The machine builders we supply keep asking for a robot arm that drives itself from one machine to the next, so let's make one: a six-axis collaborative arm on a battery-powered mobile base with a load deck. They'll fit their own gripper and fixtures and sell it on as part of their machine-tending lines. Plan on 100 a year and a build cost under €25,000 each. There's no money for big tooling.

The arm has to carry 5 kg, gripper included, with its centre up to 80 mm in front of the tool face, and reach at least 800 mm from the shoulder. The tool face is ISO 9409-1-50-4-M6, and no cable may hang outside the arm. The deck takes 100 kg of parts, spread out, and sits no higher than 800 mm. Keep the base within 1,400 mm long and 800 mm wide over everything that sticks out, and the whole machine under 270 kg for the goods lifts. It works in dry halls (IP20) on floors up to 5 mm out of flat. Some aisles are only 1.2 m wide, and there it has to pull in square beside a machine without turning round. It should do 1.4 m/s, watch for people on all sides, and stop within 1 m when someone steps in front of it.

I need six hours on a charge in a shift that is mostly waiting. It should charge itself, and one person should be able to swap the pack. Run it on 48 V, with no mains aboard. If it dies in an aisle, someone must be able to push it out. Our customers' fitters also need to get at the electronics easily, and change one arm joint on site without stripping the rest.

## Design

**What the limits mean in newtons**

At the brief's limits, machine, deck load and payload come to 375 kg. Braking at 2.5 m/s² takes 375 × 2.5 = 938 N, or 938 / 4 × 0.0762 = 17.9 N·m at each 152 mm wheel. The arm's heaviest case is 5 kg held at full stretch. At 100 a year, no piece can pay for a press tool.

**Getting alongside a machine**

1. **Four mecanum wheels.** A differential drive is cheapest, but a 1,400 × 800 mm base sweeps a 1.6 m circle and can't turn in a 1.2 m aisle. Four steered wheels can slide sideways, but need eight motors. Mecanum wheels do it with four. Each has a 400 W servo on a 15:1 gearbox, good for 18 N·m and 200 rpm, which gives 1.6 m/s. The gearboxes are right-angled and the motors stand upright: only 223 mm lies between each wheel and the centre line, and the servo alone takes 150.

2. **Each wheel on a sprung swing arm.** On a rigid chassis one wheel would hang over a 5 mm dip, and mecanum wheels lose their direction then. The arms move ±2° over 172 mm, so ±6.0 mm. With one wheel 5 mm out of plane, each 95 N/mm spring takes up a quarter: 1.25 × 95 = 119 N, against roughly 600 N on each wheel.

3. **The arm at the front of the deck.** Its axis is 317 mm behind the front bumper's face, so 886 mm of reach leaves 569 mm beyond it. In the middle, only 258 mm would remain and the deck would be cut in two. Stretched sideways, the arm pulls with about 118 N·m. The 220 kg base resists with 220 × 9.81 × 0.26 = 560 N·m.

**Six joints from two sizes**

4. **Frameless motor, strain wave reducer, hollow shaft.** Complete bought joints would use up the cost aim, and geared servos leave no way through for cables. Two sizes cover six axes:
   - J2: with the wrist turned for the longest lever, the payload asks 5 × 9.81 × 0.986 = 48.4 N·m; with the arm's own mass about 118. The motor gives 1.9 × 101 × 0.7 = 134, and we rate it at 130.
   - J3: the payload alone asks 5 × 9.81 × 0.578 = 28.4 N·m, too much for the small size at 14, so it gets the large one.
   - J1 turns about the vertical and holds no weight. It shares the large size, whose crossed roller bearing takes the overhang.
   - J4: the payload lies 0.202 m from the axis and asks 9.9 N·m; the last joint adds about 1.5. Rated 14.
   - J5: 5 × 9.81 × 0.174 = 8.5 N·m of 14. J6 has the load on its axis.

5. **Brakes that slip.** Without power, a spring pushes a pin between the points of a star on the rotor. With the rotor stopped dead, the moving arm would overload the reducer, so the star slips between friction linings. The estimate is 220 to 300 N·m in a large joint and 34 to 46 in a small one; each is tried with a torque wrench. At 300 N·m the 88 × 3 mm upper tube sees about 20 MPa.

6. **Twist-on couplings.** Screws stand in one piece and pass keyholes in the next flange; a twist locks them. Only the upper arm's two ends take plain screws instead. Two keys carry the torque, and an open spanner 4 mm thick tightens the screws through a 6 mm gap. One joint therefore comes out between two couplings.

7. **Cables inside.** A power pair and a CAN pair run from board to board through each hollow shaft, gripped at both ends so that the joint's twist stays off the terminals.

**A deck, a cabinet and people around it**

8. **Welded chassis, tube frame, thin skins.** The chassis is 5 and 6 mm S235 plate. A frame of 40 × 3 mm tube carries the deck and a 20 mm arm plate, with two extra posts under that plate. The skins carry only themselves and their fittings, so they are 2 and 1.5 mm sheet.

9. **Aluminium deck.** The 668 × 538 × 5 mm lid weighs 4.9 kg; in steel it would be 14. It lifts off after six screws and uncovers arm controller, computer, radio and main fuse. With 1,000 N in its middle, the free bearer sees 1,000 × 470 / 4 / 1,780 = 66 MPa; its 6063-T6 yields at about 170.

10. **Two safety lidars on opposite corners.** Set flush in the ends they would leave the sides blind, and four would double the cost. In guards on the diagonal, two see all round. The guards make the base 705 mm wide.

11. **Battery drawer.** A fixed pack can't be swapped. The 14 kg pack slides out 480 mm, until even the plug on its back is 26 mm outside the skin, and plugs in as the drawer shuts. Floor contacts charge it. Its 48 V × 24 Ah = 1,152 Wh allow 192 W for six hours. The drawer's grip is 42 mm high, and a 12.5 mm ball would get through it to the pack. A hood on the top plate and a shelf in the tray therefore close the room behind it, with the latch inside, where a finger reaches it.

12. **Pushing it out.** A selector position lifts the wheel brakes from a small battery of their own and keeps the motors' supply cut off.

**How each family is made**

- Chassis, skins, brackets: laser-cut, folded or rolled, welded, powder coated.
- Frame tubes and deck bearers: sawn stock. The deck rim's straight sides: sawn from an extrusion of their own, with a 22 mm round edge.
- Joint housings and elbow: sand-cast A356, machined. Milling from solid wastes most of the block; die-casting tools don't pay at 300 of each housing.
- Joint caps: moulded PC-ABS, 300 a year of each size. All features draw along one axis, so the moulds stay simple.
- Foot, link ends, flanges, rotor shafts, wheel discs: turned, then milled or drilled.
- Light bands: acrylic, bent hot.
- Bought: reducers, motors, wheel drives, rollers, dampers, slides, battery, lidars, switchgear.

**Order of assembly**

1. Weld and coat the chassis; fit the battery drawer and bumpers.
2. Hang the swing arms, drives, dampers and wheels; fit the controls and their backplate.
3. Lower the skirt over them, then light band and shell.
4. Bolt in the upper frame and arm plate, then the deck.
5. Build each joint aside. Bolt down the foot and couple outward from it.
6. Wire the arm, close the caps, and fit the drawer's front and the pendant.

**Check against the brief**

- 5 kg at 80 mm: to be tested. By calculation J2 holds about 118 of 130 N·m and J4 about 11.4 of 14, but the arm's own mass is still an estimate; weigh its joints and links, and work J2 out again.
- Collaborative arm: missed until its limits on joint angle, speed and force are safety-rated, as set out below.
- Reach: met, 886 mm. Tool face: met, four M6 on a 50 mm circle round a 31.5 mm recess. Cables inside the arm: met.
- Deck: met, 700 mm high, 100 kg spread. All of it on one rear corner would put about 1.4 kN on a wheel whose rollers are rated 1.3 kN; before release the deck needs a sign that forbids it, or the wheels need stronger rollers.
- Size: met, 1,256 × 705 mm.
- Mass: to be tested; the estimate is 245 kg, so weigh the first one.
- Uneven floor: ±6 mm of travel; to be tested with the load off centre.
- 1.2 m aisle: met, it slides in sideways.
- Speed: met, 1.6 m/s. Stopping: 0.24 m to respond and 0.51 m to brake, 0.75 m in all; to be tested, as is the all-round view.
- Six hours: to be tested. Steady work halves it.
- 48 V, no mains: met.
- IP20: missed. A 12.5 mm ball must not get in, but does from below, round the wheel drives, where up to 34 mm lies open over each gearbox. Before release each drive needs a seal that follows its ±6 mm and still lets it drop out through the floor; how has to be worked out. It also gets in from below at the four corners, where 13 mm lies open between the end wall, the skirt and the end of the bumper's rubber edge; edges 5 mm longer at each end will leave 12 mm. Elsewhere the ball is kept out: the slots in the corners and the pendant cable's hole are 12 mm wide, the cross walls end 8 mm from the skirt, and the drawer's grip is closed behind. The rest is to be tested.
- Self-charging, pack swap, pushing by hand, joint change: provided for, to be tested.
- Access to the electronics: met, by the lid's six screws and, for the wheel drives and switchgear, a hatch in the side.
- Cost: not costed, so €25,000 isn't shown; bought parts and working hours have to be priced and added up. Two joint sizes, laser-cut sheet, sand castings and two lidars serve it.
- No big tooling: no press or die-casting tools, but the two cap moulds, the casting patterns and the rim's extrusion die still need quotes.

One more trade-off: every joint turns ±175° without hard stops, so the controller must keep the arm off the cabinet and off itself. A fault there could crush a hand, so before release the arm controller must get safety-rated limits on joint angle, speed and force that cut the motors' power. The limits have to be worked out and the contact forces measured; it will cost more, and the joints' boards may have to change with it. Neither these limits nor the seals round the wheel drives nor the longer bumper edges nor the deck's sign or stronger rollers are in the model yet.

design.py (build123d, millimetres) builds the pieces and their assembly, and ends with product, the parts list, where each made piece names the folder of its shop programs. Its other words: bodies: what moves as one, the first standing still; joins: how the copies of a body hold; joints: a tree, each at 0 in the pose drawn; stops: copies that meet at the end of a range; loops: pins that close a linkage; couples: gears, screws, belts and cables; followers: pushed along until they touch; rolls: how it runs on the floor; springs: their two ends; cables: drawn only; order: each copy with the way it comes from, and how far; show: about six seconds of the product at work; along: threaded on before the wire is fixed; carries: the load of its use; yearly: how many are made in a year; spec: the ratings, loads, sizes and flows of such a product; drives: what moves each axis; tools: tool points with their payload. Part 1 of 5:

FILE: design.py
"""Mecanum vehicle with a six-axis collaborative arm. The front is -x, the hatch side -y."""

import functools
import math
from collections import defaultdict
from contextlib import contextmanager
from types import SimpleNamespace

from build123d import *
from build123d.topology import SkipClean


# ---------------------------------------------------------------- cabinet
HALF_L, HALF_W, CORNER_R = 550, 300, 75
CORNER_X, CORNER_Y = HALF_L - CORNER_R, HALF_W - CORNER_R
CLEARANCE, SKIRT_TOP, BAND_TOP, SHELL_TOP, DECK_TOP = 20, 311, 329, 675, 700
SKIRT_T, SHELL_T, BRACKET_T = 2, 1.5, 2
INNER_L, INNER_W, INNER_R = HALF_L - SKIRT_T, HALF_W - SKIRT_T, CORNER_R - SKIRT_T
NOSE_BOTTOM, RECESS_Z, RECESS_R = 68, (183, 274), 10
ARCH_R, ARCH_Z = 84, 79
LAMP_SLOTS = [(580 - 14.5 * k, 4 + 5 * k, 111 + 11 * k) for k in range(4)]  # height; start and end, measured round the corner from the side
LAMP_SLOT_W, LAMP_Z = 5.5, 558
NOSE_SLOT, NOSE_SLOT_W = (89, 37, 82), 12  # passes a lidar's two leads, but no 12.5 ball
# Openings: middle along the wall, middle height, width, height, depth of the recess
FRONT_PANEL, REAR_PANEL = (-341.5, 485.5, 123, 177, 35), (345, 500.5, 130, 209, 35)
AERIAL_POCKET, PENDANT_BAY = (-215, 428.5, 44, 135, 36), (-56, 424.5, 598, 335, 103)
SPEAKER_BAY, SCREEN_BAY, SCREEN_LEAN = (0, 519, 120, 116, 22), (0, 523, 216, 120, 22), 10
HATCH_X, HATCH_W, HATCH_TOP, HATCH_GAP, HATCH_OPEN = 148, 560, 613, 1.5, 175
HINGE_Z, HINGE_L, HINGE_X = 335, 50, (HATCH_X - 172, HATCH_X + 172)
DRAWER_W, DRAWER_Z, GRIP, GRIP_Z = 370, (69, 286), (118, 42), 244
PULL_BAR_D, PULL_BAR_W, PULL_BAR_OUT, PULL_BAR_R, PULL_BAR_Z = 6, 134, 20, 9, 246
DRAWER_SCREWS = [(x, z) for x in (-20.5, 20.5) for z in (94, 157)]
VENT_PLATE, VENT_Z, VENT_SLOTS, VENT_STUD_Y = (178, 52), 113, ((9, 140), (-10, 94)), 80
BUMPER_X, BUMPER_Y, BUMPER_Z, BUMPER_R, EDGE_T, BUMPER_T = (480, 628), 286, (22, 66), 95, 20, 3
BUMPER_SCREWS = [(y, 48) for y in (-150, -80, 80, 150)]  # driven through holes in the rail
GUARD_R, GUARD_REACH, GUARD_Z, GUARD_SLIT, GUARD_T = 57, 100, (72, 174), (141, 159), 3
GUARD_FLANGE, GUARD_SCREW, GUARD_SCREW_Z = 28, 19, (90, 156)  # back from the corner's tangent
LIDAR_REACH, LIDAR_EYE, LIDAR_SCREWS = 112, 123, [(0, -22), (0, 22)]  # from its eye, the rays along both skins clear the slit's ends
SCANNER_Z, SCANNER_PLATE = 226, (144, 60)
SCANNER_PLATE_SCREWS, SCANNER_SCREWS = [(u, v) for u in (-63, 63) for v in (-22, 22)], [(-26, 0), (26, 0)]
SPEAKER_SCREWS = [(u, v) for u in (-46, 46) for v in (-46, 46)]
SCREEN_CUTOUT, SCREEN_SCREWS = (138, 80), [(-76, 0), (76, 0)]
BUTTON_HOLE = 22.3  # IEC 60947-5-1
FRONT_BUTTONS = {"Stop": (0, 47), "Selector": (-28, 3), "Yellow": (28, 3), "Power": (-28, -48), "Red": (28, -48)}
REAR_BUTTONS = {"Stop": (0, 63), "Yellow": (36, 27), "Red": (-36, 27), "Isolator": (0, -32)}
AERIAL_AT, PENDANT_AT, PENDANT_PEGS = (0, -54), (-51, 14), [(-80, 70), (80, 70)]
PENDANT_GROMMET = (-119, 52, 62, 38)  # below the bay's middle, out from its floor, length, width
DECK_EDGE_R, DECK_RIM_W, DECK_WALL, DECK_T, DECK_SEAM_X, LID_GAP = 22, 30, 3, 5, -150, 1
BEARER_X, BEARER_W, BEARER_H = (-136, 130, 445), 40, DECK_TOP - DECK_T - SHELL_TOP
LID_SCREW_Y, CORNER_CUT = (-200, 200), 8  # the cut that parts a ring into the four corners
LEDGE_Z, LEDGE_X, BAND_GAP = (SKIRT_TOP - 12, SKIRT_TOP + 3.5), 430, 0.8  # backs the light band
RIM_L, RIM_W = 380, 42  # stiffens the shell's top edge

# ---------------------------------------------------------------- chassis
PLATE_T, TOP_T, CHASSIS_X, CHASSIS_Y, CHASSIS_TOP = 5, 6, 470, 292, 250
WALL_Z = (CLEARANCE + PLATE_T, CHASSIS_TOP - TOP_T)
BULKHEAD_X, WHEEL_WALL_Y, CROSS_WALL_W = 140, 165, 580
PIVOT_X, PIVOT_Z, PIVOT_D, PIVOT_THREAD, SPACER_L = 170, 45, 20, 18, 65
PIVOT_HALF, DRIVE_NOTCH = INNER_W - SPACER_L, (92, 58)  # the notch in the floor under each gearbox: its width, and where it starts
SWING_Y, SWING_T, SWING_RANGE, SLEEVE_D, SLEEVE_L, BUSH_D, BUSH_L = 209, 12, 2, 32, 48, 24, 20
FORK_GAP, FORK_CHEEK, FORK_T, FORK_LEG, SHOULDER_D, SHOULDER_L = 16, 14, 20, (11, 23), 8, 30  # each damper eye lies in a fork, on an ISO 7379 screw
CLEVIS_T, CLEVIS_BACK, CLEVIS_SCREWS = 25, 27, [(19, 3), (19, -21)]  # the upper fork; the damper presses it against the top plate
DAMPER_L, DAMPER_SEAT = 95, 19
DAMPER_Y, DAMPER_Z = SWING_Y - (SWING_T + FORK_GAP) / 2, (WALL_Z[1] - CLEVIS_T / 2 - DAMPER_L, WALL_Z[1] - CLEVIS_T / 2)
GEARBOX_PILOT, GEARBOX_PCD, AXLE_D, KEY_W, MOTOR_Y, MOTOR_RISE, MOTOR_PCD = 80, 100, 22, 6, 95, 55, 70
TRAY_W, TRAY_Y, TRAY_Z, SLIDE_Z, DRAWER_TRAVEL = 254, (-294, 170), (76, 130), 108, 480
SLIDE_SCREWS, RUNNER_SCREWS = (-262, 262), (-235, 150)
TRAY_FRONT_T, TRAY_FRONT_TOP = INNER_W + TRAY_Y[0], 215
# These close the room behind the drawer's grip. Hood: half its width, its back and front from the middle, its top; shelf: depth, height, top of its back
GRIP_HOOD, GRIP_SHELF = (96, 251, 294, 274), (46, 200, 240)
LATCH_AT, LATCH_D, LATCH_L, LATCH_STROKE = (-268, 224), 14, 36, 6
BATTERY, BATTERY_Y, PLUG_X, PLUG_L, STRAP_ROOM, HANDLE_X = (248, 300, 155), -30, 60, 34, 3, 70
PLUG_Z, POLE_X, POLE_D, POLE_L = 130, 10, 6, 10  # the two pins of the battery's socket
STRAP_SCREWS = [(0, BATTERY_Y + side * (BATTERY[1] / 2 + 18)) for side in (-1, 1)]
TUBE, TUBE_WALL, PAD_T, POST_X, POST_Y, PEDESTAL = 40, 3, 6, 445, 235, (-185, 110)
POSTS = [(POST_X, POST_Y, 0), (-POST_X, POST_Y, 90), (-POST_X, -POST_Y, 180), (POST_X, -POST_Y, 270), (PEDESTAL[0], PEDESTAL[1], 270), (PEDESTAL[0], -PEDESTAL[1], 0)]
PAD_SCREWS = [(-50, -30), (-30, -50)]  # clear of the rails and the arm plate above
CROSS_RAIL_X = (-POST_X, PEDESTAL[0], 130, POST_X)
ARM_PLATE_W, ARM_PLATE_T, ARM_PLATE_SCREW_Y, ACCESS_D = 260, 20, (-70, 70), 15
TAB_X, TAB_W, TAB_FOOT, TAB_HOLE = 450, 30, 35, 24
LAMP_BEND, LAMP_SPOT = 45, 19
BACKPLATE_X, BACKPLATE_Y, BACKPLATE_TOP, RAIL_Z = (-130, 390), -150, 570, 420
BACKPLATE_SCREWS = [(x, BACKPLATE_Y - 24) for x in (-90, 130, 378)]
DRIVE_X, DRIVE_SCREW, DUCT_X, DUCT_L, DUCT_Z = (180, 240, 300, 360), 68, 130, 500, (300, 540)
DUCT_SCREW, DIN_X, DIN_L, DIN_SCREW, REAR_RAIL_Z = 220, 14, 278, 133, 512
INLET_AT, INLET, INLET_SCREWS = (170, -256), (44, 30, 28), [(-29, 0), (29, 0)]  # the charging socket, behind the hatch
# Units on the top plate, all under the deck's lid: middle, length, width, height, the two screws' distance from the middle along y
UNITS = {"Arm controller": (40, 5, 300, 250, 200, 132), "Computer": (245, 0, 65.5, 236, 165, 128),
         "Radio": (345, 0, 90, 56, 30, 36), "Inertial sensor": (290, 185, 45, 40, 22, 30)}
CHARGER_X, CHARGER_SCREWS, SOCKET_Y, SOCKET_SCREWS = 262, [(-56, 0), (56, 0)], 155, [(-24, 0), (24, 0)]
MAIN_FUSE_AT, MAIN_FUSE_L, MAIN_FUSE_SCREWS = (160, SOCKET_Y + 14), 70, [(-44, 9), (44, -9)]

# ---------------------------------------------------------------- wheels
WHEEL_X, WHEEL_R, WHEEL_HALF = 342, 76.2, 38.5  # six-inch mecanum wheels
WHEEL_Y = HALF_W - WHEEL_HALF
DISC_D, DISC_T, DISC_RECESS, HUB_D, HUB_PILOT, HUB_PCD = 146, 15, (90, 3), 74, 46, 60
ROLLERS, ROLLER_R, ROLLER_SEAT, HEAD_SEAT = 8, 15.5, 37.5, 44.5  # the seats are measured along the roller's axis
ROLLER_PIN_D, ROLLER_COLLAR, ROLLER_THREAD = 8, (12, 1), 12
HUB_DOWEL_ANGLE, HUB_DOWEL_L = 22.5, 60  # clocks the two discs
ROLLER_CIRCLE = WHEEL_R - ROLLER_R
ROLLER_VEE, HEAD_VEE = (ROLLER_SEAT, 14.7, 50), (HEAD_SEAT, -5.2, 55.8)  # seat, room beside the axis, where the groove starts

# ---------------------------------------------------------------- arm
ARM_X, SHOULDER_RISE, UPPER_ARM, FOREARM, WRIST_OFFSET, TOOL_REACH = -311, 122, 408, 376, 121.5, 94
HEADING, UPPER_SLOPE, FORE_SLOPE, WRIST_SLOPE, JOINT_RANGE = -13.5, 115, 18, -2, 175
FOOT_D, FOOT_RIM, FOOT_NECK_D, FOOT_PCD, DOWEL_DEPTH = 176, 30, 134, 155, 12
UPPER_TUBE_D, FORE_TUBE_D, LINK_WALL, BOND_L, BOND_PLAY = 88, 78, 3, 22, 0.4
UPPER_SPIGOT, FORE_SPIGOT = (d - 2 * LINK_WALL - BOND_PLAY for d in (UPPER_TUBE_D, FORE_TUBE_D))
LINK_PIN_D, LINK_PIN_L = 4, 8  # two cross pins clock and lock each bonded end
FOOT_HOLLOW, SOCKET_PLATE_SCREWS, ARM_SOCKET_THREAD = (124, 22), [(0, -53), (0, 53)], (20, 1.5)
ARM_END_L, ARM_END_SEAT, WRIST_END_L, ELBOW_REACH = 28, 10, 13.5, 68
SPANNER_GAP, WRIST_NECK_D, WRIST_BORE = 6, 48, 36  # room over and behind a coupling's screws for an open spanner 4 thick
ELBOW_WALLS = [(19, 19), (12, 16), (7, 13), (6, 11), (6, 9), (8, 9), (9, 9)]  # outside and inside of the bend, each 15 degrees
TOOL_FACE_D, TOOL_PCD, TOOL_RECESS_D, TOOL_RECESS = 63, 50, 31.5, 6  # ISO 9409-1-50-4-M6
TOOL_ROOM, TOOL_BOARD_D, TOOL_BOARD_PCD, TOOL_POST, TOOL_SOCKET_Z = 20, 48, 39, 5, 12
TOOL_SOCKETS = {"power": (0, -11), "CAN": (0, 4.5), "tool": (16, 0)}  # on the tool board
SEAM_SLOPE, BAND_W, CAP_WALL, CAP_GAP, GASKET_T, BOARD_T = 17, 3, 2.5, 1, 1.5, 1.6
SLIP, PILOT_PLAY, PRESS, RING_PRESS, GLUE_PLAY = 0.04, 0.1, 0.02, 0.01, 0.06  # on the diameter
REGISTER = 0.01  # play of the reducer in the housing; the rotor's bearings have none there, so the wave generator strays 0.01 at most
KEY_PLAY = 0.02
LOW_POST, BOARD_POST, ENCODER_PLATE_T = 16, 12, 6
COVER_T, COVER_NIP = 1.5, 0.1  # the rotor's fixed bearing stands so far out of its seat, and its cover clamps it
STAR_T, STAR_RISE, LINING_T, THRUST_T, THRUST_PLAY = 2, 5, 0.5, 1.5, 0.2  # the brake's slip clutch
CODE_T, CODE_GAP, ROTOR_HEAD_T = 1.3, 0.6, 2.4
BRAKE_ANGLE, LEAD_ANGLE, BRAKE_PIN_D, BRAKE_PIN_L, BRAKE_STROKE = 100, 340, 8, 18, 2.5
GUIDE_FLOOR, GUIDE_TOP, GUIDE_COLLAR, GUIDE_VENT, GUIDE_PRESS = -6, 4.5, 1.5, 2, 0.03  # the brake pin's guide, from the bearing plate's top
TUBE_GRIP_Z, TUBE_GRIP_L, GRIP_NECK, GRIP_WALL, TIE_W, TIE_T = 10, 8, 5, 1, 2.5, 0.8  # strain relief of the bus wires
SQUEEZE = 0.6  # grommets are so much larger than their holes
SOLENOID_D, PLUNGER_D, COIL_LEAD = 20, 9, (-15, -6)
HEAD_SCREWS, HEAD_LEAD = [(-7, -6), (-7, 6)], -13  # from the read heads' inner edge
PITCH = {2: 0.4, 3: 0.5, 4: 0.7, 5: 0.8, 6: 1, 8: 1.25, 10: 1.5}
FREE = {2: 2.4, 3: 3.4, 4: 4.5, 5: 5.5, 6: 6.6, 8: 9, 10: 11}
CLINCH = {3: 4.2, 4: 5.4, 5: 6.4}  # holes for self-clinching nuts
SINK, RIVET_NUT_D = {4: 9, 6: 13.4}, 9  # heads of ISO 10642; hole for an M6 rivet nut


def polar(radius, angle):
    return radius * math.cos(math.radians(angle)), radius * math.sin(math.radians(angle))


def circle_of(pcd, count, start=0):
    return [polar(pcd / 2, start + 360 * k / count) for k in range(count)]


def module(**sizes):
    """A joint module. z is its axis, with the output toward -z and the cap toward +z; the side port looks along +x at z = 0."""
    m = SimpleNamespace(**sizes)
    m.out = m.flange_t - m.front
    m.mouth = m.out + SPANNER_GAP
    m.gear_seat = m.out + m.gear_l
    m.wave_z = m.out + 1.5
    m.fixed_z = m.gear_seat - COVER_NIP
    m.fixed_top = m.fixed_z + m.bearing[2]
    m.web = m.gear_seat + m.lip + m.bearing[2]
    m.stack_z = m.web + m.winding + 1.5
    m.plate_z = m.stack_z + m.stack + m.winding + 1
    m.ledge = m.plate_z + m.lip
    m.plate_top = m.plate_z + m.plate_t
    m.star_z = m.plate_top + STAR_RISE
    m.thrust_z = m.star_z - LINING_T - THRUST_T
    m.spring_z = m.thrust_z - m.clutch[3]
    m.flats_z = m.thrust_z - 0.5
    m.clip_z = m.star_z + STAR_T + LINING_T + THRUST_T
    m.clip_groove = m.clip_z - 0.1, m.clip_z + m.clip[1]
    m.encoder_z = m.plate_top + LOW_POST
    m.code_z, m.shaft_end = m.encoder_z - ROTOR_HEAD_T - CODE_GAP - CODE_T, m.encoder_z - CODE_GAP
    m.encoder_top = m.encoder_z + ENCODER_PLATE_T
    m.board_z = m.encoder_top + BOARD_POST
    m.cap_seat = m.board_z + BOARD_T + m.post
    m.shoulder_d, m.board_hole, m.grip_bore = m.bearing[0] + 2.5, m.tube_bore + 3, m.tube_bore + 1
    m.bundle_d = 2.5 * m.wire  # the four bus wires are taped to this where they are gripped
    m.cover_screws = circle_of(m.cover_pcd, 3)
    m.coupling_start = 90 - 180 / m.couplers
    m.coupling = circle_of(m.coupling_pcd, m.couplers, m.coupling_start)
    m.gear_screws, m.output_screws = circle_of(m.gear_pcd, m.screws[0], 180 / m.screws[0]), circle_of(m.output_pcd, m.screws[1])
    m.tube_screws, m.brim_d = circle_of(m.seal[1] + 6, 3), m.seal[1] + 11
    m.seal_z = m.flange_t + 1 - m.seal[2]
    m.key_r, m.key_angles, m.keyway_depth = (m.pilot_d + m.key[0] + 1) / 2, (m.key_angle, m.key_angle + 180), m.key[0] / 2 + 0.1
    m.posts, m.plate_screws = circle_of(m.post_pcd, m.columns, 180 / m.columns), circle_of(m.plate_pcd, m.columns, 180 / m.columns - 25)
    m.head_screws = [(x - m.head_r, y) for x, y in HEAD_SCREWS]
    m.brake, m.lead, m.rise = polar(m.brake_r, BRAKE_ANGLE), polar(m.lead_r, LEAD_ANGLE), m.board_d / 2 - 2
    m.head_lead = (HEAD_LEAD - m.head_r, 0)
    # The drive board's keyed sockets, and the bus's screw terminals: middle, pitch and direction of the row of poles
    m.sockets = {"port power": (m.terminal_x[1], 0, m.terminal, 90), "port CAN": (m.rise - 9, 10, 1.25, 0),
                 "tube power": (m.terminal_x[0], 0, m.terminal, 270), "tube CAN": (-2, 13, 1.25, 0), "motor": (*m.motor_at, m.pole_pitch, 0),
                 "rotor encoder": (*m.head_lead, 1, 90), "output encoder": (-4 - m.head_r, 0, 1, 90),
                 "brake": (m.brake[0] + COIL_LEAD[0], m.brake[1] + COIL_LEAD[1], 1.25, 90), **m.fused}
    return m


# Inner sizes: clip is the circlip's groove and thickness (DIN 471), clutch the disc springs' outside, inside, thickness of a pack, fitted height
# and number of packs, backing the washer under them, lining a friction ring's inside and outside, flats the width over the shaft's two flats,
# seal the rotor's lip seal, key the width and length of a coupling's keys (DIN 6885 B)
# Rated torque: the motors' 1.9 and 0.3 N m give 134 and 20 N m through the reducers, which bear 140 and 14 N m on average.
# With 5 kg at full reach the shoulder holds 113 N m; with 5 kg 100 before the tool face, the wrist 12.3
LARGE = module(size="Large", d=122, port=72, front=78, top=85, seam=46, saddle_d=134, blend=4, columns=4, post_pcd=100, post=14,
               screw=4, screws=(12, 16), couplers=10, coupling_pcd=104, keyhole_d=9, twist=10, flange_t=6, pilot_d=90, pilot_h=3, key=(5, 10), key_angle=-12,
               gear=25, gear_d=110, gear_l=35, gear_ring=24, gear_pcd=102, spline_d=85, output_pcd=77, cup_d=64, wave_l=14, seal=(20, 26, 4),
               lip=3, bearing=(25, 37, 7), bearing_name="6805", tail=(15, 24, 5), tail_name="6802", nose_d=22, shaft_bore=17, tube_bore=12,
               stator_d=94, stator_bore=57, rotor_bore=32, stack=30, winding=6, room_d=113, plate_t=10.5, plate_pcd=103,
               wave_press=0.04, cover_d=55, cover_pcd=47, cover_screw=3, preload=100, guide_d=14, code_bore=19, shunt="3mR",
               star_bore=22, flats=20, clip=(21, 1.2), clutch=(34.6, 22.4, 1, 2.4, 2), backing=(30, 2), lining=(26, 36),
               brake_r=32, lead_r=38, head_r=16, board_d=108, channel=(14, 43), rib=4, wire=2.6, loop=17,
               motor_at=(0, -37), pole_pitch=3.5, motor_plug=22, terminal=5.08, terminal_x=(18, 33), fused={"wrist power": (9, 14, 3.5, 330)},
               grams=(820, 400, 130, 740, 260), rated=130, peak=200, speed=150, watts=500, motor_torque=1.9, amps=10, bus_amps=24)
SMALL = module(size="Small", d=80, port=44, front=58.5, top=59, seam=29.5, saddle_d=94, blend=2, columns=3, post_pcd=60, post=8,
               screw=3, screws=(8, 8), couplers=8, coupling_pcd=65, keyhole_d=7, twist=13, flange_t=5, pilot_d=54, pilot_h=2, key=(4, 8), key_angle=8,
               gear=14, gear_d=70, gear_l=23.5, gear_ring=15.5, gear_pcd=64, spline_d=50, output_pcd=44, cup_d=36, wave_l=10, seal=(13, 19, 3),
               lip=2, bearing=(15, 24, 5), bearing_name="6802", tail=(10, 19, 5), tail_name="6800", nose_d=14, shaft_bore=11, tube_bore=7.5,
               stator_d=60, stator_bore=34, rotor_bore=20, stack=13, winding=4, room_d=72, plate_t=7.5, plate_pcd=66,
               wave_press=0.03, cover_d=34, cover_pcd=28.5, cover_screw=2, preload=40, guide_d=12, code_bore=12.7, shunt="5mR",
               star_bore=14, flats=13, clip=(13.4, 1), clutch=(25.7, 14.3, 0.4, 2.2, 4), backing=(20, 1.5), lining=(15, 21),
               brake_r=22, lead_r=24, head_r=10, board_d=68, channel=(10, 25), rib=3, wire=1.8, loop=11.5,
               motor_at=(-4, -23.5), pole_pitch=2.5, motor_plug=12, terminal=3.5, terminal_x=(12, 20), fused={},
               grams=(260, 110, 40, 170, 55), rated=14, peak=34, speed=180, watts=100, motor_torque=0.3, amps=2, bus_amps=10)
ELBOW_RISE = LARGE.port - (WRIST_OFFSET - SMALL.port - SMALL.front)
UPPER_TUBE_L = UPPER_ARM - 2 * (LARGE.port + ARM_END_L)
ELBOW_END = ELBOW_REACH + BAND_W + BOND_L
FORE_TUBE_L = FOREARM - ELBOW_REACH - BAND_W - WRIST_END_L - SMALL.port
TOOL_L, FOOT_H = TOOL_REACH - SMALL.front, SHOULDER_RISE - LARGE.front

# ================================================================ features
CUT, KEEP = Mode.SUBTRACT, Mode.INTERSECT
SIDES = (-1, 1)


def outline(points):
    """A closed outline through (u, v) or (u, v, size): a positive size rounds that corner, a negative one chamfers it."""
    spots, corners = [Vector(p[0], p[1]) for p in points], []
    for k, (spot, point) in enumerate(zip(spots, points)):
        size = point[2] if len(point) > 2 else 0
        back, on = (spots[k - 1] - spot).normalized(), (spots[(k + 1) % len(spots)] - spot).normalized()
        half = math.radians(back.get_angle(on)) / 2
        leg = size / math.tan(half) if size > 0 else -size
        crown = spot + (back + on).normalized() * (size / math.sin(half) - size) if size > 0 else None
        corners.append((spot + back * leg, crown, spot + on * leg))
    with BuildSketch() as sketch:
        with BuildLine():
            for (start, crown, end), (following, _, _) in zip(corners, corners[1:] + corners[:1]):
                if crown is not None:
                    ThreePointArc(start, crown, end)
                elif (end - start).length > 1e-6:
                    Line(start, end)
                if (following - end).length > 1e-6:
                    Line(end, following)
        make_face()
    return sketch.sketch


def prism(points, low, high, plane=Plane.XY, mode=Mode.ADD):
    """An outline, extruded from low to high over a plane."""
    extrude(plane.offset(low) * outline(points), high - low, dir=plane.z_dir, mode=mode)


def turned(profile, plane=Plane.XY, mode=Mode.ADD):
    """A profile of (diameter, z[, corner]), revolved about the plane's normal."""
    section = plane.location * (Plane.XZ * outline([(d / 2, *rest) for d, *rest in profile]))
    revolve(section, Axis(plane.origin, plane.z_dir), mode=mode)


def folded(line, t, low, high, plane=Plane.XY, mode=Mode.ADD):
    """Sheet t thick on the left of a line, from low to high. A corner's third number is its inner radius, else that is t."""
    ways = [(Vector(b[0], b[1]) - Vector(a[0], a[1])).normalized() for a, b in zip(line, line[1:])]
    near, far = [], []
    for point, before, after in zip(line, ways[:1] + ways, ways + ways[-1:]):
        turn, radius = before.cross(after).Z, point[2] if len(point) > 2 else t
        shift = Vector(0, 0, 1).cross(before + after) * (t / (1 + before.dot(after)))
        near.append((point[0], point[1], radius + t * (turn > 0) if abs(turn) > 1e-6 else 0))
        far.append((point[0] + shift.X, point[1] + shift.Y, radius + t * (turn < 0) if abs(turn) > 1e-6 else 0))
    prism(near + far[::-1], low, high, plane, mode)


def block(spots, w, h, low, high, plane=Plane.XY, mode=Mode.ADD, r=0):
    """Rectangles about spots, extruded from low to high."""
    with BuildSketch(plane.offset(low)) as sketch:
        with Locations(*spots):
            RectangleRounded(w, h, r) if r else Rectangle(w, h)
    extrude(sketch.sketch, high - low, dir=plane.z_dir, mode=mode)


def rod(spots, d, low, high, plane=Plane.XY, mode=Mode.ADD):
    with BuildSketch(plane.offset(low)) as sketch:
        with Locations(*spots):
            Circle(d / 2)
    extrude(sketch.sketch, high - low, dir=plane.z_dir, mode=mode)


def slot(spots, length, w, low, high, plane=Plane.XY, mode=CUT, turn=0):
    with BuildSketch(plane.offset(low)) as sketch:
        with Locations(*spots):
            SlotOverall(length, w, rotation=turn)
    extrude(sketch.sketch, high - low, dir=plane.z_dir, mode=mode)


def hexagon(flats, low, high, mode=Mode.ADD):
    prism(circle_of(flats / math.cos(math.pi / 6), 6), low, high, mode=mode)


def holes(spots, d, low, high, plane=Plane.XY):
    rod(spots, d, low, high, plane, CUT)


def tapped(spots, size, face, depth, plane=Plane.XY):
    """Blind threads from a face; a negative depth runs down. The core goes three pitches further."""
    holes(spots, size, face, face + depth, plane)
    holes(spots, round(size - PITCH[size] + 0.01, 1), face, face + depth + math.copysign(3 * PITCH[size], depth), plane)


def countersunk(spots, size, face, depth, plane=Plane.XY):
    """Holes for ISO 10642 screws, from a face; a negative depth runs down."""
    cone = math.copysign((SINK[size] - FREE[size]) / 2, depth)
    for u, v in spots:
        turned([(0, 0), (SINK[size], 0), (FREE[size], cone), (FREE[size], depth), (0, depth)], Plane(plane.location * Pos(u, v, face)), CUT)


MIDDLE = [(0, 0)]
SIDE = Plane.XZ  # u = x, v = z, outward on the hatch side
END = Plane.YZ  # u = y, v = z, outward at the rear


# ================================================================ joint modules
def seam_plane(m, lift=0):
    """The slanted plane between housing and cap."""
    return Plane((0, 0, m.seam + lift), (0, 1, 0), (-math.sin(math.radians(SEAM_SLOPE)), 0, math.cos(math.radians(SEAM_SLOPE))))


def port_pocket(m):
    """One of the pockets between the ribs of the side port, lying along +u."""
    half, inner, outer = math.radians(30), m.channel[0] / 2 + 2 * m.rib, (m.pilot_d / 2 - 1) * math.cos(math.radians(25))
    wide = lambda u: u * math.tan(half) - m.rib / 2 / math.cos(half)
    return [(inner, -wide(inner), 3.5), (outer, -wide(outer), 3.5), (outer, wide(outer), 3.5), (inner, wide(inner), 3.5)]


PORT_POCKET_ANGLES = (150, 210, 270, 330, 30)  # the wire channel takes the sixth place


def housing_body(m, stock=0):
    """The barrel with its side port blended in, and the low saddle that wraps round both."""
    with BuildPart() as saddle:
        rod(MIDDLE, m.d, m.mouth, m.top)
        rod(MIDDLE, m.saddle_d, -m.d, m.d, END, KEEP)
        rod(MIDDLE, m.d, 0, m.top)
    with BuildPart() as part:
        add(saddle.part)
        rod(MIDDLE, m.d - 1.2, m.mouth - stock, 0)
        rod(MIDDLE, m.d - 2, 0, m.port + stock, END)
        neck = part.faces().filter_by(GeomType.CYLINDER).sort_by(lambda face: face.bounding_box().max.X)[-1]
        fillet(neck.edges().filter_by(GeomType.BSPLINE), m.blend)
    return part.part


def keyways(m, plane, way):
    """Two radial slots in a coupling face, half a key deep; way is the side of the plane on which the piece lies."""
    w = m.key[0] + KEY_PLAY
    for angle in m.key_angles:
        slot([polar(m.key_r + m.key[1], angle)], 2 * m.key[1] + w, w, 0, way * m.keyway_depth, plane, turn=angle)


def housing(m):
    with BuildPart() as part:
        add(housing_body(m))
        split(bisect_by=seam_plane(m), keep=Keep.BOTTOM)
        seat, lip_d = m.bearing[1] - RING_PRESS, m.bearing[1] - 3
        turned([(0, m.mouth), (m.gear_d + 1, m.mouth), (m.gear_d, m.mouth + 0.5), (m.gear_d, m.gear_seat), (seat, m.gear_seat, -0.3), (seat, m.fixed_top),
                (lip_d, m.fixed_top), (lip_d, m.web, -0.3), (m.stator_d - 3, m.web), (m.stator_d - 3, m.stack_z), (m.stator_d, m.stack_z),
                (m.stator_d, m.ledge, -0.3), (m.room_d, m.ledge), (m.room_d, m.top), (0, m.top)], mode=CUT)
        holes(MIDDLE, m.pilot_d, m.port - m.pilot_h - 0.5, m.port, END)
        turned([(0, m.port), (m.pilot_d + 1, m.port), (m.pilot_d, m.port - 0.5), (0, m.port - 0.5)], END, CUT)
        for angle in PORT_POCKET_ANGLES:
            prism(port_pocket(m), m.d / 2 - 1, m.port, Plane(END.location * Rot(0, 0, angle)), CUT)
        wide, high = m.channel
        slot([(0, (high - wide / 2) / 2)], high + wide / 2, wide, m.stator_d / 2 + 3, m.port, END, turn=90)
        tapped(m.gear_screws, m.screw, m.gear_seat, 2 * m.screw)
        tapped(m.cover_screws, m.cover_screw, m.gear_seat, m.cover_screw + 2.5)
        tapped(m.plate_screws, m.screw, m.ledge, -2.5 * m.screw)
        tapped(m.coupling, m.screw, m.port, -m.flange_t - 1.2, END)
        keyways(m, END.offset(m.port), -1)
    return part.part


def cap(m):
    """A drafted cup with a bead along its slanted rim, a raised crown and a counterbored hole for each screw."""
    with BuildPart() as bead:
        rod(MIDDLE, m.d + 3.2, 0, m.top)
        split(bisect_by=seam_plane(m, CAP_GAP + 2.8), keep=Keep.BOTTOM)
    with BuildPart() as part:
        turned([(0, 0), (m.d + 2, 0), (m.d - 1, m.top - 3, 3), (m.d - 8, m.top - 3), (m.d - 10, m.top, 1.5), (0, m.top)])
        add(bead.part)
        turned([(0, 0), (m.d + 2 - 2 * CAP_WALL, 0), (m.d - 1 - 2 * CAP_WALL, m.top - 3 - CAP_WALL, 1), (m.d - 12, m.top - 3 - CAP_WALL), (m.d - 14, m.top - CAP_WALL, 1), (0, m.top - CAP_WALL)], mode=CUT)
        split(bisect_by=seam_plane(m, CAP_GAP), keep=Keep.TOP)
        for x, y in m.posts:
            turned([(0, m.cap_seat), (11.7, m.cap_seat), (12, m.top - 2.2), (0, m.top - 2.2)], Plane((x, y, 0)))
            turned([(0, m.cap_seat + 3), (7.2, m.cap_seat + 3), (7.5, m.top), (0, m.top)], Plane((x, y, 0)), CUT)
        holes(m.posts, FREE[3], m.cap_seat, m.top)
    return part.part


def keyholes(m, low, high, way):
    """The screw heads pass the wide ends; a twist brings their shanks into the narrow ones, and the keyways into line."""
    for k in range(m.couplers):
        angle = m.coupling_start + 360 * k / m.couplers
        narrow, wide = Vector(polar(m.coupling_pcd / 2, angle)), Vector(polar(m.coupling_pcd / 2, angle + way * m.twist))
        slot([(narrow + wide) / 2], (wide - narrow).length + FREE[m.screw], FREE[m.screw], low, high, turn=angle + way * m.twist / 2 + 90)
    holes(circle_of(m.coupling_pcd, m.couplers, m.coupling_start + way * m.twist), m.keyhole_d, low, high)


def output_flange(m):
    """z = 0 is the coupling face."""
    rim, pilot, spigot, recess = m.d - 4, m.pilot_d - PILOT_PLAY, m.cup_d + 2 - SLIP, m.brim_d + 0.5
    with BuildPart() as part:
        turned([(recess, -m.pilot_h), (pilot, -m.pilot_h, -0.5), (pilot, 0), (rim, 0, -0.3), (rim, m.flange_t, -0.3), (spigot, m.flange_t), (spigot, m.flange_t + 1, -0.3),
                (m.seal[1], m.flange_t + 1, -0.3), (m.seal[1], m.seal_z), (m.tail[0] + 0.5, m.seal_z), (m.tail[0] + 0.5, 4 - m.pilot_h, -0.3), (recess, 4 - m.pilot_h)])
        holes(m.output_screws, FREE[m.screw], -m.pilot_h, m.flange_t)
        holes(m.output_screws, 2 * m.screw, -m.pilot_h, m.screw + 0.5 - m.pilot_h)
        holes(m.tube_screws, 2, 0, m.flange_t + 1)
        keyholes(m, 0, m.flange_t, 1)
        keyways(m, Plane.XY, 1)
    return part.part


def ground_seats(m):
    """Diameter, start and end of the rotor shaft's seats for the seal, the wave generator and the two bearings."""
    seat, length = m.bearing[0] + RING_PRESS, m.bearing[2] + 0.5
    return ((m.seal[0], m.seal_z + 0.4 - m.front, m.wave_z - 0.6), (m.nose_d + m.wave_press, m.wave_z, m.wave_z + m.wave_l + 0.5),
            (seat, m.fixed_top - length, m.fixed_top), (seat, m.plate_z, m.plate_z + length))


def rotor_shaft(m):
    """Two flats on its tail drive the clutch's thrust washers; the code disc has a shoulder of its own."""
    (track, tip, track_end), (nose, start, nose_end), (seat, front_seat, _), (_, _, rear_seat) = ground_seats(m)
    shoulder, free, stack_top, washer_z = m.shoulder_d, m.bearing[0] - 0.1, m.stack_z + m.stack, m.spring_z - m.backing[1]
    (magnets, tail, code), (groove, clip_top) = (d - GLUE_PLAY for d in (m.rotor_bore, m.star_bore, m.code_bore)), m.clip_groove
    with BuildPart() as part:
        turned([(m.shaft_bore, tip), (track, tip, -0.4), (track, track_end), (nose, start + 0.3), (nose, nose_end), (free, nose_end), (free, front_seat - 0.5), (seat, front_seat), (seat, m.fixed_top),
                (shoulder, m.fixed_top), (shoulder, m.stack_z - 2), (m.rotor_bore + 3, m.stack_z - 2), (m.rotor_bore + 3, m.stack_z), (magnets, m.stack_z), (magnets, stack_top + 1, -0.5),
                (shoulder, stack_top + 1), (shoulder, m.plate_z), (seat, m.plate_z), (seat, rear_seat), (free, rear_seat + 0.5), (free, washer_z), (tail, washer_z),
                (tail, groove), (m.clip[0], groove), (m.clip[0], clip_top), (tail, clip_top), (tail, m.code_z, -0.3), (code, m.code_z), (code, m.shaft_end, -0.3), (m.shaft_bore, m.shaft_end)])
        block([(0, side * m.flats) for side in SIDES], m.star_bore, m.flats, m.flats_z, m.code_z, mode=CUT)
    return part.part


def bearing_cover(m):
    """Clamps the fixed bearing's outer ring against the housing's lip, so that this bearing takes the wave generator's thrust, 160 N at most, both ways."""
    with BuildPart() as part:
        add(ring(m.bearing[1] - 3, m.cover_d, COVER_T))
        holes(m.cover_screws, FREE[m.cover_screw], 0, COVER_T)
    return part.part


def rotor_sleeve(m):
    """The wave generator is pressed on until this holds the fixed bearing's inner ring against the shaft's shoulder."""
    return ring(m.bearing[0], m.shoulder_d, m.fixed_z - m.wave_z - m.wave_l, 0.3)


def output_tube(m):
    """Carries the wires through the joint, and the output's angle back to its encoder."""
    face, seat, end = 4 - m.pilot_h - m.front, m.tail[0] + RING_PRESS, m.encoder_top + 5
    body, brim, grip_end = m.tail[0] + 0.5 - SLIP, m.brim_d, TUBE_GRIP_Z + TUBE_GRIP_L - m.front
    with BuildPart() as part:
        turned([(m.grip_bore, face - 1.8, -0.8), (brim, face - 1.8), (brim, face), (body, face), (body, m.encoder_z + 1), (seat, m.encoder_z + 1), (seat, end, -0.3),
                (m.tube_bore, end), (m.tube_bore, grip_end), (m.grip_bore, grip_end)])
        holes(m.tube_screws, FREE[2], face - 1.8, face)
    return part.part


def bearing_plate(m):
    """z = 0 is the face toward the motor. Its short pilot is a light press fit in the housing's stator seat, and screws clamp its rim to the ledge."""
    seat, depth, pilot, rim = m.bearing[1], m.bearing[2] + 1, m.stator_d + PRESS, m.room_d - 0.5
    with BuildPart() as part:
        turned([(seat, 0, -0.3), (pilot, 0, -0.5), (pilot, m.lip), (rim, m.lip), (rim, m.plate_t), (seat - 3, m.plate_t), (seat - 3, depth), (seat, depth)])
        holes(m.plate_screws, FREE[m.screw], 0, m.plate_t)
        holes([m.lead], 5.5, 0, m.plate_t)
        turned([(0, 0), (m.guide_d, 0), (m.guide_d, m.plate_t - 0.3), (m.guide_d + 0.6, m.plate_t), (0, m.plate_t)], Plane((*m.brake, 0)), CUT)
        holes(m.posts, 3, 0, m.plate_t)
    return part.part


def wire_notch(m, high):
    slot([(m.rise + 5, 0)], 20, 12, 0, high)


def encoder_plate(m):
    seat, t = m.tail[1] - RING_PRESS, ENCODER_PLATE_T
    with BuildPart() as part:
        turned([(seat - 3, 0), (m.board_d, 0, -0.3), (m.board_d, t, -0.3), (seat, t, -0.3), (seat, t - m.tail[2]), (seat - 3, t - m.tail[2])])
        holes(m.posts, 3.2, 0, t)
        holes(m.head_screws, FREE[2], 0, t)
        holes([m.lead, m.head_lead], 5.5, 0, t)
        holes([m.brake], 6, 0, t)
        wire_notch(m, t)
    return part.part


def brake_star(m):
    """Turns between two linings on keyed washers. At a friction of 0.3 to 0.4 the joint slips at 220 to 300 N m, or 34 to 46 in the wrist: twice
    its heaviest load, and under the 370 or 70 that the reducer bears. A stack 0.35 short loses 14%. Each clutch is tried with a torque wrench."""
    root, tip, points = m.brake_r - BRAKE_PIN_D / 2 - 3, m.brake_r - 1.8, []
    for k in range(6):
        points += [(*tuple(Vector(u, v).rotate(Axis.Z, 60 * k))[:2], 1) for u, v in ((root, -4), (tip, -2), (tip, 2), (root, 4))]
    with BuildPart() as part:
        prism(points, 0, STAR_T)
        holes(MIDDLE, m.star_bore, 0, STAR_T)
    return part.part


def thrust_washer(m):
    """Keyed to the shaft's flats, so that neither the disc springs nor the circlip ever turn against anything."""
    with BuildPart() as bore:
        rod(MIDDLE, m.star_bore + THRUST_PLAY, 0, THRUST_T)
        block(MIDDLE, m.lining[1], m.flats + THRUST_PLAY, 0, THRUST_T, mode=KEEP)
    with BuildPart() as part:
        rod(MIDDLE, m.lining[1], 0, THRUST_T)
        add(bore.part, mode=CUT)
    return part.part


def pin_guide(m):
    """A steel cup, pressed through the bearing plate up to its collar at z = 0. It guides the raised pin over 7.4, and ends 0.5 under the star."""
    seat, collar = m.guide_d + GUIDE_PRESS, m.guide_d + 2
    with BuildPart() as part:
        turned([(GUIDE_VENT, -m.plate_t), (seat, -m.plate_t, -0.5), (seat, 0), (collar, 0), (collar, GUIDE_COLLAR), (m.guide_d, GUIDE_TOP),
                (BRAKE_PIN_D, GUIDE_TOP, -0.3), (BRAKE_PIN_D, GUIDE_FLOOR), (GUIDE_VENT, GUIDE_FLOOR)])
    return part.part


def drive_board(m):
    with BuildPart() as part:
        rod(MIDDLE, m.board_d, 0, BOARD_T)
        holes(MIDDLE, m.board_hole, 0, BOARD_T)  # passes the bus plugs
        holes(m.posts, 3.2, 0, BOARD_T)
        wire_notch(m, BOARD_T)
    return part.part


def ring(bore, d, length, chamfer_size=0):
    with BuildPart() as part:
        turned([(bore, 0, -chamfer_size), (d, 0, -chamfer_size), (d, length, -chamfer_size), (bore, length, -chamfer_size)])
    return part.part


RING_SLIT = 2.5


def sliding_ring(m):
    """A dust cover, slit so that it springs open and off for the coupling's spanner."""
    with BuildPart() as part:
        add(ring(m.d - 3.8, m.d - 0.6, m.flange_t + SPANNER_GAP - BAND_W - 0.5))
        block([(m.d / 2, 0)], 10, RING_SLIT, 0, m.flange_t + SPANNER_GAP, mode=CUT)
    return part.part


def band(m):
    """Drawn as cut, 1.6 under its seat."""
    return ring(m.d - 5.6, m.d + 0.4, BAND_W)


def cap_gasket(m):
    """Closed-cell foam on the slanted seam; the cap squeezes it by a third."""
    stretch = 1 / math.cos(math.radians(SEAM_SLOPE))
    with BuildPart() as part:
        for d, mode in ((m.d - 1, Mode.ADD), (m.room_d, CUT)):
            slot(MIDDLE, d * stretch, d, 0, GASKET_T, mode=mode)
    return part.part


def make_large_housing():
    return housing(LARGE)


def make_small_housing():
    return housing(SMALL)


def make_large_cap():
    return cap(LARGE)


def make_small_cap():
    return cap(SMALL)


def make_large_cap_gasket():
    return cap_gasket(LARGE)


def make_small_cap_gasket():
    return cap_gasket(SMALL)


def make_large_output_flange():
    return output_flange(LARGE)


def make_small_output_flange():
    return output_flange(SMALL)


def make_large_rotor_shaft():
    return rotor_shaft(LARGE)


def make_small_rotor_shaft():
    return rotor_shaft(SMALL)


def make_large_output_tube():
    return output_tube(LARGE)


def make_small_output_tube():
    return output_tube(SMALL)


def make_large_bearing_plate():
    return bearing_plate(LARGE)


def make_small_bearing_plate():
    return bearing_plate(SMALL)


def make_large_encoder_plate():
    return encoder_plate(LARGE)


def make_small_encoder_plate():
    return encoder_plate(SMALL)


def make_large_brake_star():
    return brake_star(LARGE)


def make_small_brake_star():
    return brake_star(SMALL)


def make_large_bearing_cover():
    return bearing_cover(LARGE)


def make_small_bearing_cover():
    return bearing_cover(SMALL)


def make_large_rotor_sleeve():
    return rotor_sleeve(LARGE)


def make_small_rotor_sleeve():
    return rotor_sleeve(SMALL)


def make_large_thrust_washer():
    return thrust_washer(LARGE)


def make_small_thrust_washer():
    return thrust_washer(SMALL)


def make_large_pin_guide():
    return pin_guide(LARGE)


def make_small_pin_guide():
    return pin_guide(SMALL)


def make_large_drive_board():
    return drive_board(LARGE)


def make_small_drive_board():
    return drive_board(SMALL)


def make_large_sliding_ring():
    return sliding_ring(LARGE)


def make_small_sliding_ring():
    return sliding_ring(SMALL)


def make_large_band():
    return band(LARGE)


def make_small_band():
    return band(SMALL)


BRAKE_SPRING = {"wire": 0.4, "outer": 5, "active_coils": 7, "free_length": 14, "fitted_length": 8}
PIN_BODY_L = GUIDE_TOP - GUIDE_FLOOR
PIN_LAND = PIN_BODY_L - BRAKE_STROKE - 0.3


def make_brake_pin():
    """The spring in its hollow lifts the body between the star's points; the solenoid presses on the stem.
    The band that the star strikes is thinner than the ground land, so that a burr there cannot catch in the guide."""
    land, struck, hollow, seat = BRAKE_PIN_D - SLIP, BRAKE_PIN_D - 0.4, BRAKE_SPRING["outer"] + 0.5, BRAKE_SPRING["fitted_length"]
    with BuildPart() as part:
        turned([(hollow, 0), (land, 0, -0.3), (land, PIN_LAND), (struck, PIN_LAND + 0.5), (struck, PIN_BODY_L, -0.3), (2.5, PIN_BODY_L),
                (2.5, BRAKE_PIN_L, -0.3), (0, BRAKE_PIN_L), (0, seat), (hollow, seat)])
    return part.part


def make_brake_spring():
    return ring(BRAKE_SPRING["outer"] - 2 * BRAKE_SPRING["wire"], BRAKE_SPRING["outer"], BRAKE_SPRING["fitted_length"])


# ---------------------------------------------------------------- bought parts of a module
def flexspline(m):
    """The hat with the crossed roller bearing's outer ring."""
    race, face = m.gear_seat - m.gear_ring / 2 - 1, m.gear_seat - m.gear_ring
    bore, d = m.spline_d + 0.1, m.gear_d - REGISTER
    with BuildPart() as part:
        turned([(m.cup_d - 1, m.wave_z), (m.cup_d, m.wave_z), (m.cup_d, m.gear_seat - 2), (bore, m.gear_seat - 2), (bore, race + 3.05), (bore + 6, race + 3.05), (bore + 6, race - 3.05),
                (bore, race - 3.05), (bore, face), (d, face), (d, m.gear_seat, -0.5), (bore, m.gear_seat), (bore, m.gear_seat - 1), (m.cup_d - 1, m.gear_seat - 1)])
        holes(m.gear_screws, FREE[m.screw], face, m.gear_seat)
    return part.part


def circular_spline(m):
    """The rigid spline with the crossed roller bearing's inner ring."""
    race = m.gear_seat - m.gear_ring / 2 - 1
    with BuildPart() as part:
        turned([(m.cup_d + 2, m.out), (m.spline_d, m.out), (m.spline_d, race - 3), (m.spline_d + 6, race - 3), (m.spline_d + 6, race + 3), (m.spline_d, race + 3),
                (m.spline_d, m.gear_seat - 3), (m.cup_d + 2, m.gear_seat - 3), (m.cup_d + 2, m.out + m.wave_l), (m.cup_d + 0.4, m.out + m.wave_l), (m.cup_d + 0.4, m.wave_z), (m.cup_d + 2, m.wave_z)])
        holes(m.output_screws, m.screw, m.out, m.out + 2.5 * m.screw)
    return part.part


def wave_generator(m):
    with BuildPart() as part:
        turned([(m.nose_d, 0), (m.cup_d - 1.4, 0), (m.cup_d - 1.4, m.wave_l - 4), (m.nose_d + 6, m.wave_l - 4), (m.nose_d + 6, m.wave_l), (m.nose_d, m.wave_l)])
    return part.part


def stator(m):
    """The lamination stack with the end turns of its eighteen coils."""
    with BuildPart() as part:
        rod(MIDDLE, m.stator_d - GLUE_PLAY, 0, m.stack)
        holes(MIDDLE, m.stator_bore, 0, m.stack)
        block(PolarLocations((m.stator_d + m.stator_bore) / 4 - 1, 18).local_locations, (m.stator_d - m.stator_bore) / 2 - 4, m.stator_bore / 6, -m.winding, m.stack + m.winding)
    return part.part


def clutch_spring(m):
    """Packs of disc springs, face to face. They sit on the flat top of their curve, so that tolerances and wear hardly change the force."""
    d, bore, t, fitted, packs = m.clutch
    high = fitted / packs
    with BuildPart() as part:
        for k in range(packs):
            base, way = (k + k % 2) * high, (-1) ** k
            turned([(across, base + way * z) for across, z in ((bore, 0), (bore + 2, 0), (d, high - t), (d, high), (d - 2, high), (bore, t))])
    return part.part


def code_disc(m):
    hub, high = m.code_bore + 4, m.shaft_end - m.code_z
    with BuildPart() as part:
        turned([(m.code_bore, 0), (2 * m.head_r + 8, 0), (2 * m.head_r + 8, CODE_T), (hub, CODE_T), (hub, high), (m.code_bore, high)])
    return part.part


def board_grip(m):
    """A slit grommet in the board's middle hole; z = 0 is the board's underside. A tie round its neck clamps the bus wires."""
    hole, neck, top = m.board_hole + SQUEEZE, m.bundle_d + 2 * GRIP_WALL, BOARD_T + GRIP_WALL
    with BuildPart() as part:
        turned([(m.bundle_d, -GRIP_NECK), (neck, -GRIP_NECK), (neck, -2), (hole - 1, -1.5), (hole + 1, 0), (hole, 0), (hole, BOARD_T),
                (hole + 1, BOARD_T), (hole + 1, top), (neck + 1, top), (m.bundle_d, -1)])
    return part.part


def grip_tie(m):
    """Drawn tight and without its head."""
    bore = m.bundle_d + 2 * GRIP_WALL - SQUEEZE
    return ring(bore, bore + 2 * TIE_T, TIE_W)


def tube_grip(m):
    """A slit plug that the output tube's bore squeezes onto the bus wires."""
    return ring(m.bundle_d, m.grip_bore + SQUEEZE, TUBE_GRIP_L, 0.5)


def rotor_seal(m):
    """Keeps the reducer's grease out of the hollow rotor; its lip is drawn free."""
    shaft, d, w = m.seal
    with BuildPart() as part:
        turned([(shaft + 1, 0), (d, 0, -0.3), (d, w), (d - 2, w), (d - 2, 1), (shaft + 2.4, 1), (shaft + 1.6, w - 0.3), (shaft + 0.6, w - 0.3), (shaft - 0.3, w - 1)])
    return part.part


def circlip(m):
    with BuildPart() as part:
        add(ring(m.clip[0], m.star_bore + 4, m.clip[1]))
        block([(m.star_bore / 2, 0)], 8, 2, 0, m.clip[1], mode=CUT)
    return part.part


def read_head(high, reach, hole):
    """The origin is at its inner edge; it lies toward -x."""
    with BuildPart() as part:
        block([(-0.5 - reach / 2, 0)], reach, 18, 0, high, r=1)
        holes(HEAD_SCREWS, hole, 0, high)
    return part.part


def make_solenoid():
    """z = 0 is the end of its threaded nose. 48 V for 0.1 s drive 1 A through its 940 turns: 5 N over the open stroke, against the spring's 1.3 N.
    Shut, it is pulsed down to 1 W and holds over 3 N, against 2.3 N. The motor first lifts the star off the pin."""
    room = PLUNGER_D + 0.1
    with BuildPart() as part:
        turned([(2.6, 0), (6, 0), (6, ENCODER_PLATE_T), (SOLENOID_D, ENCODER_PLATE_T), (SOLENOID_D, 16, -0.5), (0, 16), (0, 14.5), (room, 14.5), (room, 7), (2.6, 7)])
    return part.part


def make_plunger():
    with BuildPart() as part:
        turned([(0, 0), (4.5, 0), (4.5, 1.5), (2.5, 1.5), (2.5, 11), (PLUNGER_D, 11), (PLUNGER_D, 16), (0, 16)])
    return part.part

def standoff(length, stud):
    with BuildPart() as part:
        hexagon(5.5, 0, length)
        rod(MIDDLE, 3, -stud, 0)
        holes(MIDDLE, 3, max(length - 10, 0.5), length)
    return part.part


# ================================================================ foot, links and tool end
UNDERSIDE = Plane((0, 0, 0), (1, 0, 0), (0, 0, -1))


def make_foot():
    hollow, ledge = FOOT_HOLLOW
    with BuildPart() as part:
        turned([(hollow, 0, -0.5), (FOOT_D, 0, -0.5), (FOOT_D, FOOT_RIM, 3), (FOOT_NECK_D, FOOT_RIM), (FOOT_NECK_D, FOOT_H, 3), (LARGE.pilot_d, FOOT_H, -0.5), (LARGE.pilot_d, ledge), (hollow, ledge)])
        holes(circle_of(FOOT_PCD, 4, 45), FREE[8], 0, FOOT_RIM)
        holes(circle_of(FOOT_PCD, 4, 45), 14, FOOT_RIM - 9, FOOT_RIM)
        holes([(FOOT_PCD / 2, 0)], 6, 0, DOWEL_DEPTH)  # a hole and a slot for the dowels
        slot([(-FOOT_PCD / 2, 0)], 8, 6.04, 0, DOWEL_DEPTH)
        tapped(LARGE.coupling, LARGE.screw, FOOT_H, -8)
        tapped(SOCKET_PLATE_SCREWS, 4, ledge, 8)
        keyways(LARGE, Plane.XY.offset(FOOT_H), -1)
    return part.part


def make_socket_plate():
    """Bridges the foot's hollow, and carries the arm's socket."""
    with BuildPart() as part:
        slot(MIDDLE, FOOT_HOLLOW[0] - 2, 36, 0, PLATE_T, mode=Mode.ADD, turn=90)
        holes(MIDDLE, ARM_SOCKET_THREAD[0], 0, PLATE_T)
        holes(SOCKET_PLATE_SCREWS, FREE[4], 0, PLATE_T)
    return part.part


SOCKET_COLLAR, PLUG_THREAD, PLUG_THREAD_L, ARM_PLUG_L = 4, 23, 12, 60  # M23 circular connector


def make_arm_socket():
    with BuildPart() as part:
        rod(MIDDLE, ARM_SOCKET_THREAD[0], -PLATE_T - 2, 0)
        hexagon(25, 0, SOCKET_COLLAR)
        rod(MIDDLE, PLUG_THREAD, SOCKET_COLLAR, SOCKET_COLLAR + PLUG_THREAD_L)
    return part.part


def make_arm_plug():
    with BuildPart() as part:
        turned([(PLUG_THREAD, 0), (28, 0, -1), (28, 20), (25, 20), (25, ARM_PLUG_L, -4), (0, ARM_PLUG_L), (0, PLUG_THREAD_L + 1), (PLUG_THREAD, PLUG_THREAD_L + 1)])
    return part.part


def pin_holes(z, plane=END):
    """Through both walls of a link's tube or spigot, in the middle of the bond."""
    holes([(0, z)], LINK_PIN_D, -UPPER_TUBE_D, UPPER_TUBE_D, plane)


def make_arm_end():
    """The domed flange at each end of the upper arm; z = 0 lies on the joint's side port."""
    m, spigot, bore = LARGE, UPPER_SPIGOT, 72
    with BuildPart() as part:
        turned([(bore, -m.pilot_h, -0.5), (m.pilot_d - PILOT_PLAY, -m.pilot_h, -0.5), (m.pilot_d - PILOT_PLAY, 0), (m.d - 4, 0), (m.d - 4, BAND_W), (m.d - 1, BAND_W), (m.d - 1, 12, 18),
                (UPPER_TUBE_D + 3, ARM_END_L), (spigot, ARM_END_L), (spigot, ARM_END_L + BOND_L, -1), (bore, ARM_END_L + BOND_L, -0.5)])
        holes(m.coupling, FREE[m.screw], 0, ARM_END_L)
        holes(m.coupling, 7.5, ARM_END_SEAT, ARM_END_L)
        keyways(m, Plane.XY, 1)
        pin_holes(ARM_END_L + BOND_L / 2)
    return part.part


def link_tube(d, length):
    with BuildPart() as part:
        add(ring(d - 2 * LINK_WALL, d, length))
        for z in (BOND_L / 2, length - BOND_L / 2):
            pin_holes(z)
    return part.part


def make_upper_tube():
    return link_tube(UPPER_TUBE_D, UPPER_TUBE_L)


def make_fore_tube():
    return link_tube(FORE_TUBE_D, FORE_TUBE_L)


@functools.cache
def elbow_body(hollow=False, thicker=0):
    """A tapering quarter bend from the coupling face (z = 0) to the fore tube (x = ELBOW_REACH), or the room inside it."""
    start, end, sections = LARGE.d / 2 - 1, FORE_TUBE_D / 2, []
    for k, (outer_wall, inner_wall) in enumerate(ELBOW_WALLS):
        c, s = polar(1, 90 * k / (len(ELBOW_WALLS) - 1))
        outer = Vector(ELBOW_REACH - (ELBOW_REACH + start) * c, 0, (ELBOW_RISE + end) * s)
        inner = Vector(ELBOW_REACH - (ELBOW_REACH - start) * c, 0, (ELBOW_RISE - end) * s)
        across = (inner - outer).normalized()
        if hollow:
            outer, inner = outer + across * (outer_wall + thicker), inner - across * (inner_wall + thicker)
        with BuildSketch(Plane((outer + inner) / 2, across, across.cross(Vector(0, 1, 0)))) as section:
            Circle((inner - outer).length / 2)
        sections.append(section.sketch)
    with BuildPart() as part:
        loft(sections)
    return part.part


ELBOW_MOUTH = Plane((0, 0, ELBOW_RISE), (0, 0, -1), (1, 0, 0))


def make_elbow():
    m, bore, shoulder = LARGE, FORE_TUBE_D - sum(ELBOW_WALLS[-1]), ELBOW_REACH + BAND_W
    with BuildPart() as part:
        add(elbow_body())
        add(elbow_body(True), mode=CUT)
        turned([(bore + 4, ELBOW_REACH), (SMALL.d - 4, ELBOW_REACH), (SMALL.d - 4, shoulder), (FORE_SPIGOT, shoulder), (FORE_SPIGOT, ELBOW_END, -0.5), (bore + 4, ELBOW_END)], ELBOW_MOUTH)
        turned([(0, 0), (m.pilot_d + 1, 0), (m.pilot_d, 0.5), (m.pilot_d, m.pilot_h + 0.5), (0, m.pilot_h + 0.5)], mode=CUT)
        tapped(m.coupling, m.screw, 0, m.flange_t + 1.2)
        keyways(m, UNDERSIDE, -1)
        pin_holes(ELBOW_END - BOND_L / 2, Plane(ELBOW_MOUTH.location * SIDE.location))
    return part.part


def make_wrist_end():
    """Closes the fore tube, with a keyhole flange for the first wrist joint; z = 0 lies on that joint's side port."""
    m, spigot, bore, neck = SMALL, FORE_SPIGOT, WRIST_BORE, WRIST_NECK_D
    end, wall = WRIST_END_L + BOND_L, (m.flange_t + SPANNER_GAP, WRIST_END_L + 4)
    with BuildPart() as part:
        turned([(bore, -m.pilot_h, -0.5), (m.pilot_d - PILOT_PLAY, -m.pilot_h, -0.5), (m.pilot_d - PILOT_PLAY, 0), (m.d - 4, 0, -0.3), (m.d - 4, m.flange_t), (neck, m.flange_t), (neck, wall[0]),
                (FORE_TUBE_D, wall[0]), (FORE_TUBE_D, WRIST_END_L), (spigot, WRIST_END_L), (spigot, end, -1), (64, end, -0.5), (64, wall[1]), (bore, wall[1])])
        keyholes(m, 0, m.flange_t, 1)
        keyways(m, Plane.XY, 1)
        pin_holes(end - BOND_L / 2)
    return part.part


def make_tool_end():
    """z = 0 is the coupling face, z = TOOL_L the ISO 9409-1-50-4-M6 face."""
    m = SMALL
    with BuildPart() as part:
        turned([(m.pilot_d, 0, -0.5), (m.d - 1, 0, -0.3), (m.d - 1, TOOL_L - 6.5, 2), (TOOL_FACE_D, TOOL_L - 6.5), (TOOL_FACE_D, TOOL_L, -0.5), (TOOL_RECESS_D, TOOL_L, -0.5),
                (TOOL_RECESS_D, TOOL_L - TOOL_RECESS), (0, TOOL_L - TOOL_RECESS), (0, TOOL_ROOM), (m.pilot_d, TOOL_ROOM)])
        tapped(m.coupling, m.screw, 0, 6)
        keyways(m, UNDERSIDE, -1)
        tapped(circle_of(TOOL_BOARD_PCD, 2, 90), 3, TOOL_ROOM, 5.5)
        tapped(circle_of(TOOL_PCD, 4, 45), 6, TOOL_L, -9)
        holes([(TOOL_PCD / 2, 0)], 6, TOOL_L - 8, TOOL_L)
        holes([(0, TOOL_SOCKET_Z)], 11, m.d / 2 - 4, m.d, END)
        holes([(0, TOOL_SOCKET_Z)], 8, 0, m.d, END)  # M8 x 1 for the socket
    return part.part


def make_tool_board():
    with BuildPart() as part:
        rod(MIDDLE, TOOL_BOARD_D, 0, BOARD_T)
        holes(circle_of(TOOL_BOARD_PCD, 2, 90), 3.2, 0, BOARD_T)
    return part.part


def make_tool_socket():
    with BuildPart() as part:
        turned([(0, -9), (8, -9), (8, 0), (10, 0), (10, 4, -0.5), (6.5, 4), (6.5, 1), (0, 1)])
    return part.part


# ================================================================ chassis
CORNERS = [(sx, sy) for sx in SIDES for sy in SIDES]
PAD_SPOTS = [tuple(Vector(u, v).rotate(Axis.Z, turn) + Vector(x, y))[:2] for x, y, turn in POSTS for u, v in PAD_SCREWS]
TAB_SPOTS = [(sx * TAB_X, sy * (INNER_W - TAB_HOLE)) for sx, sy in CORNERS]
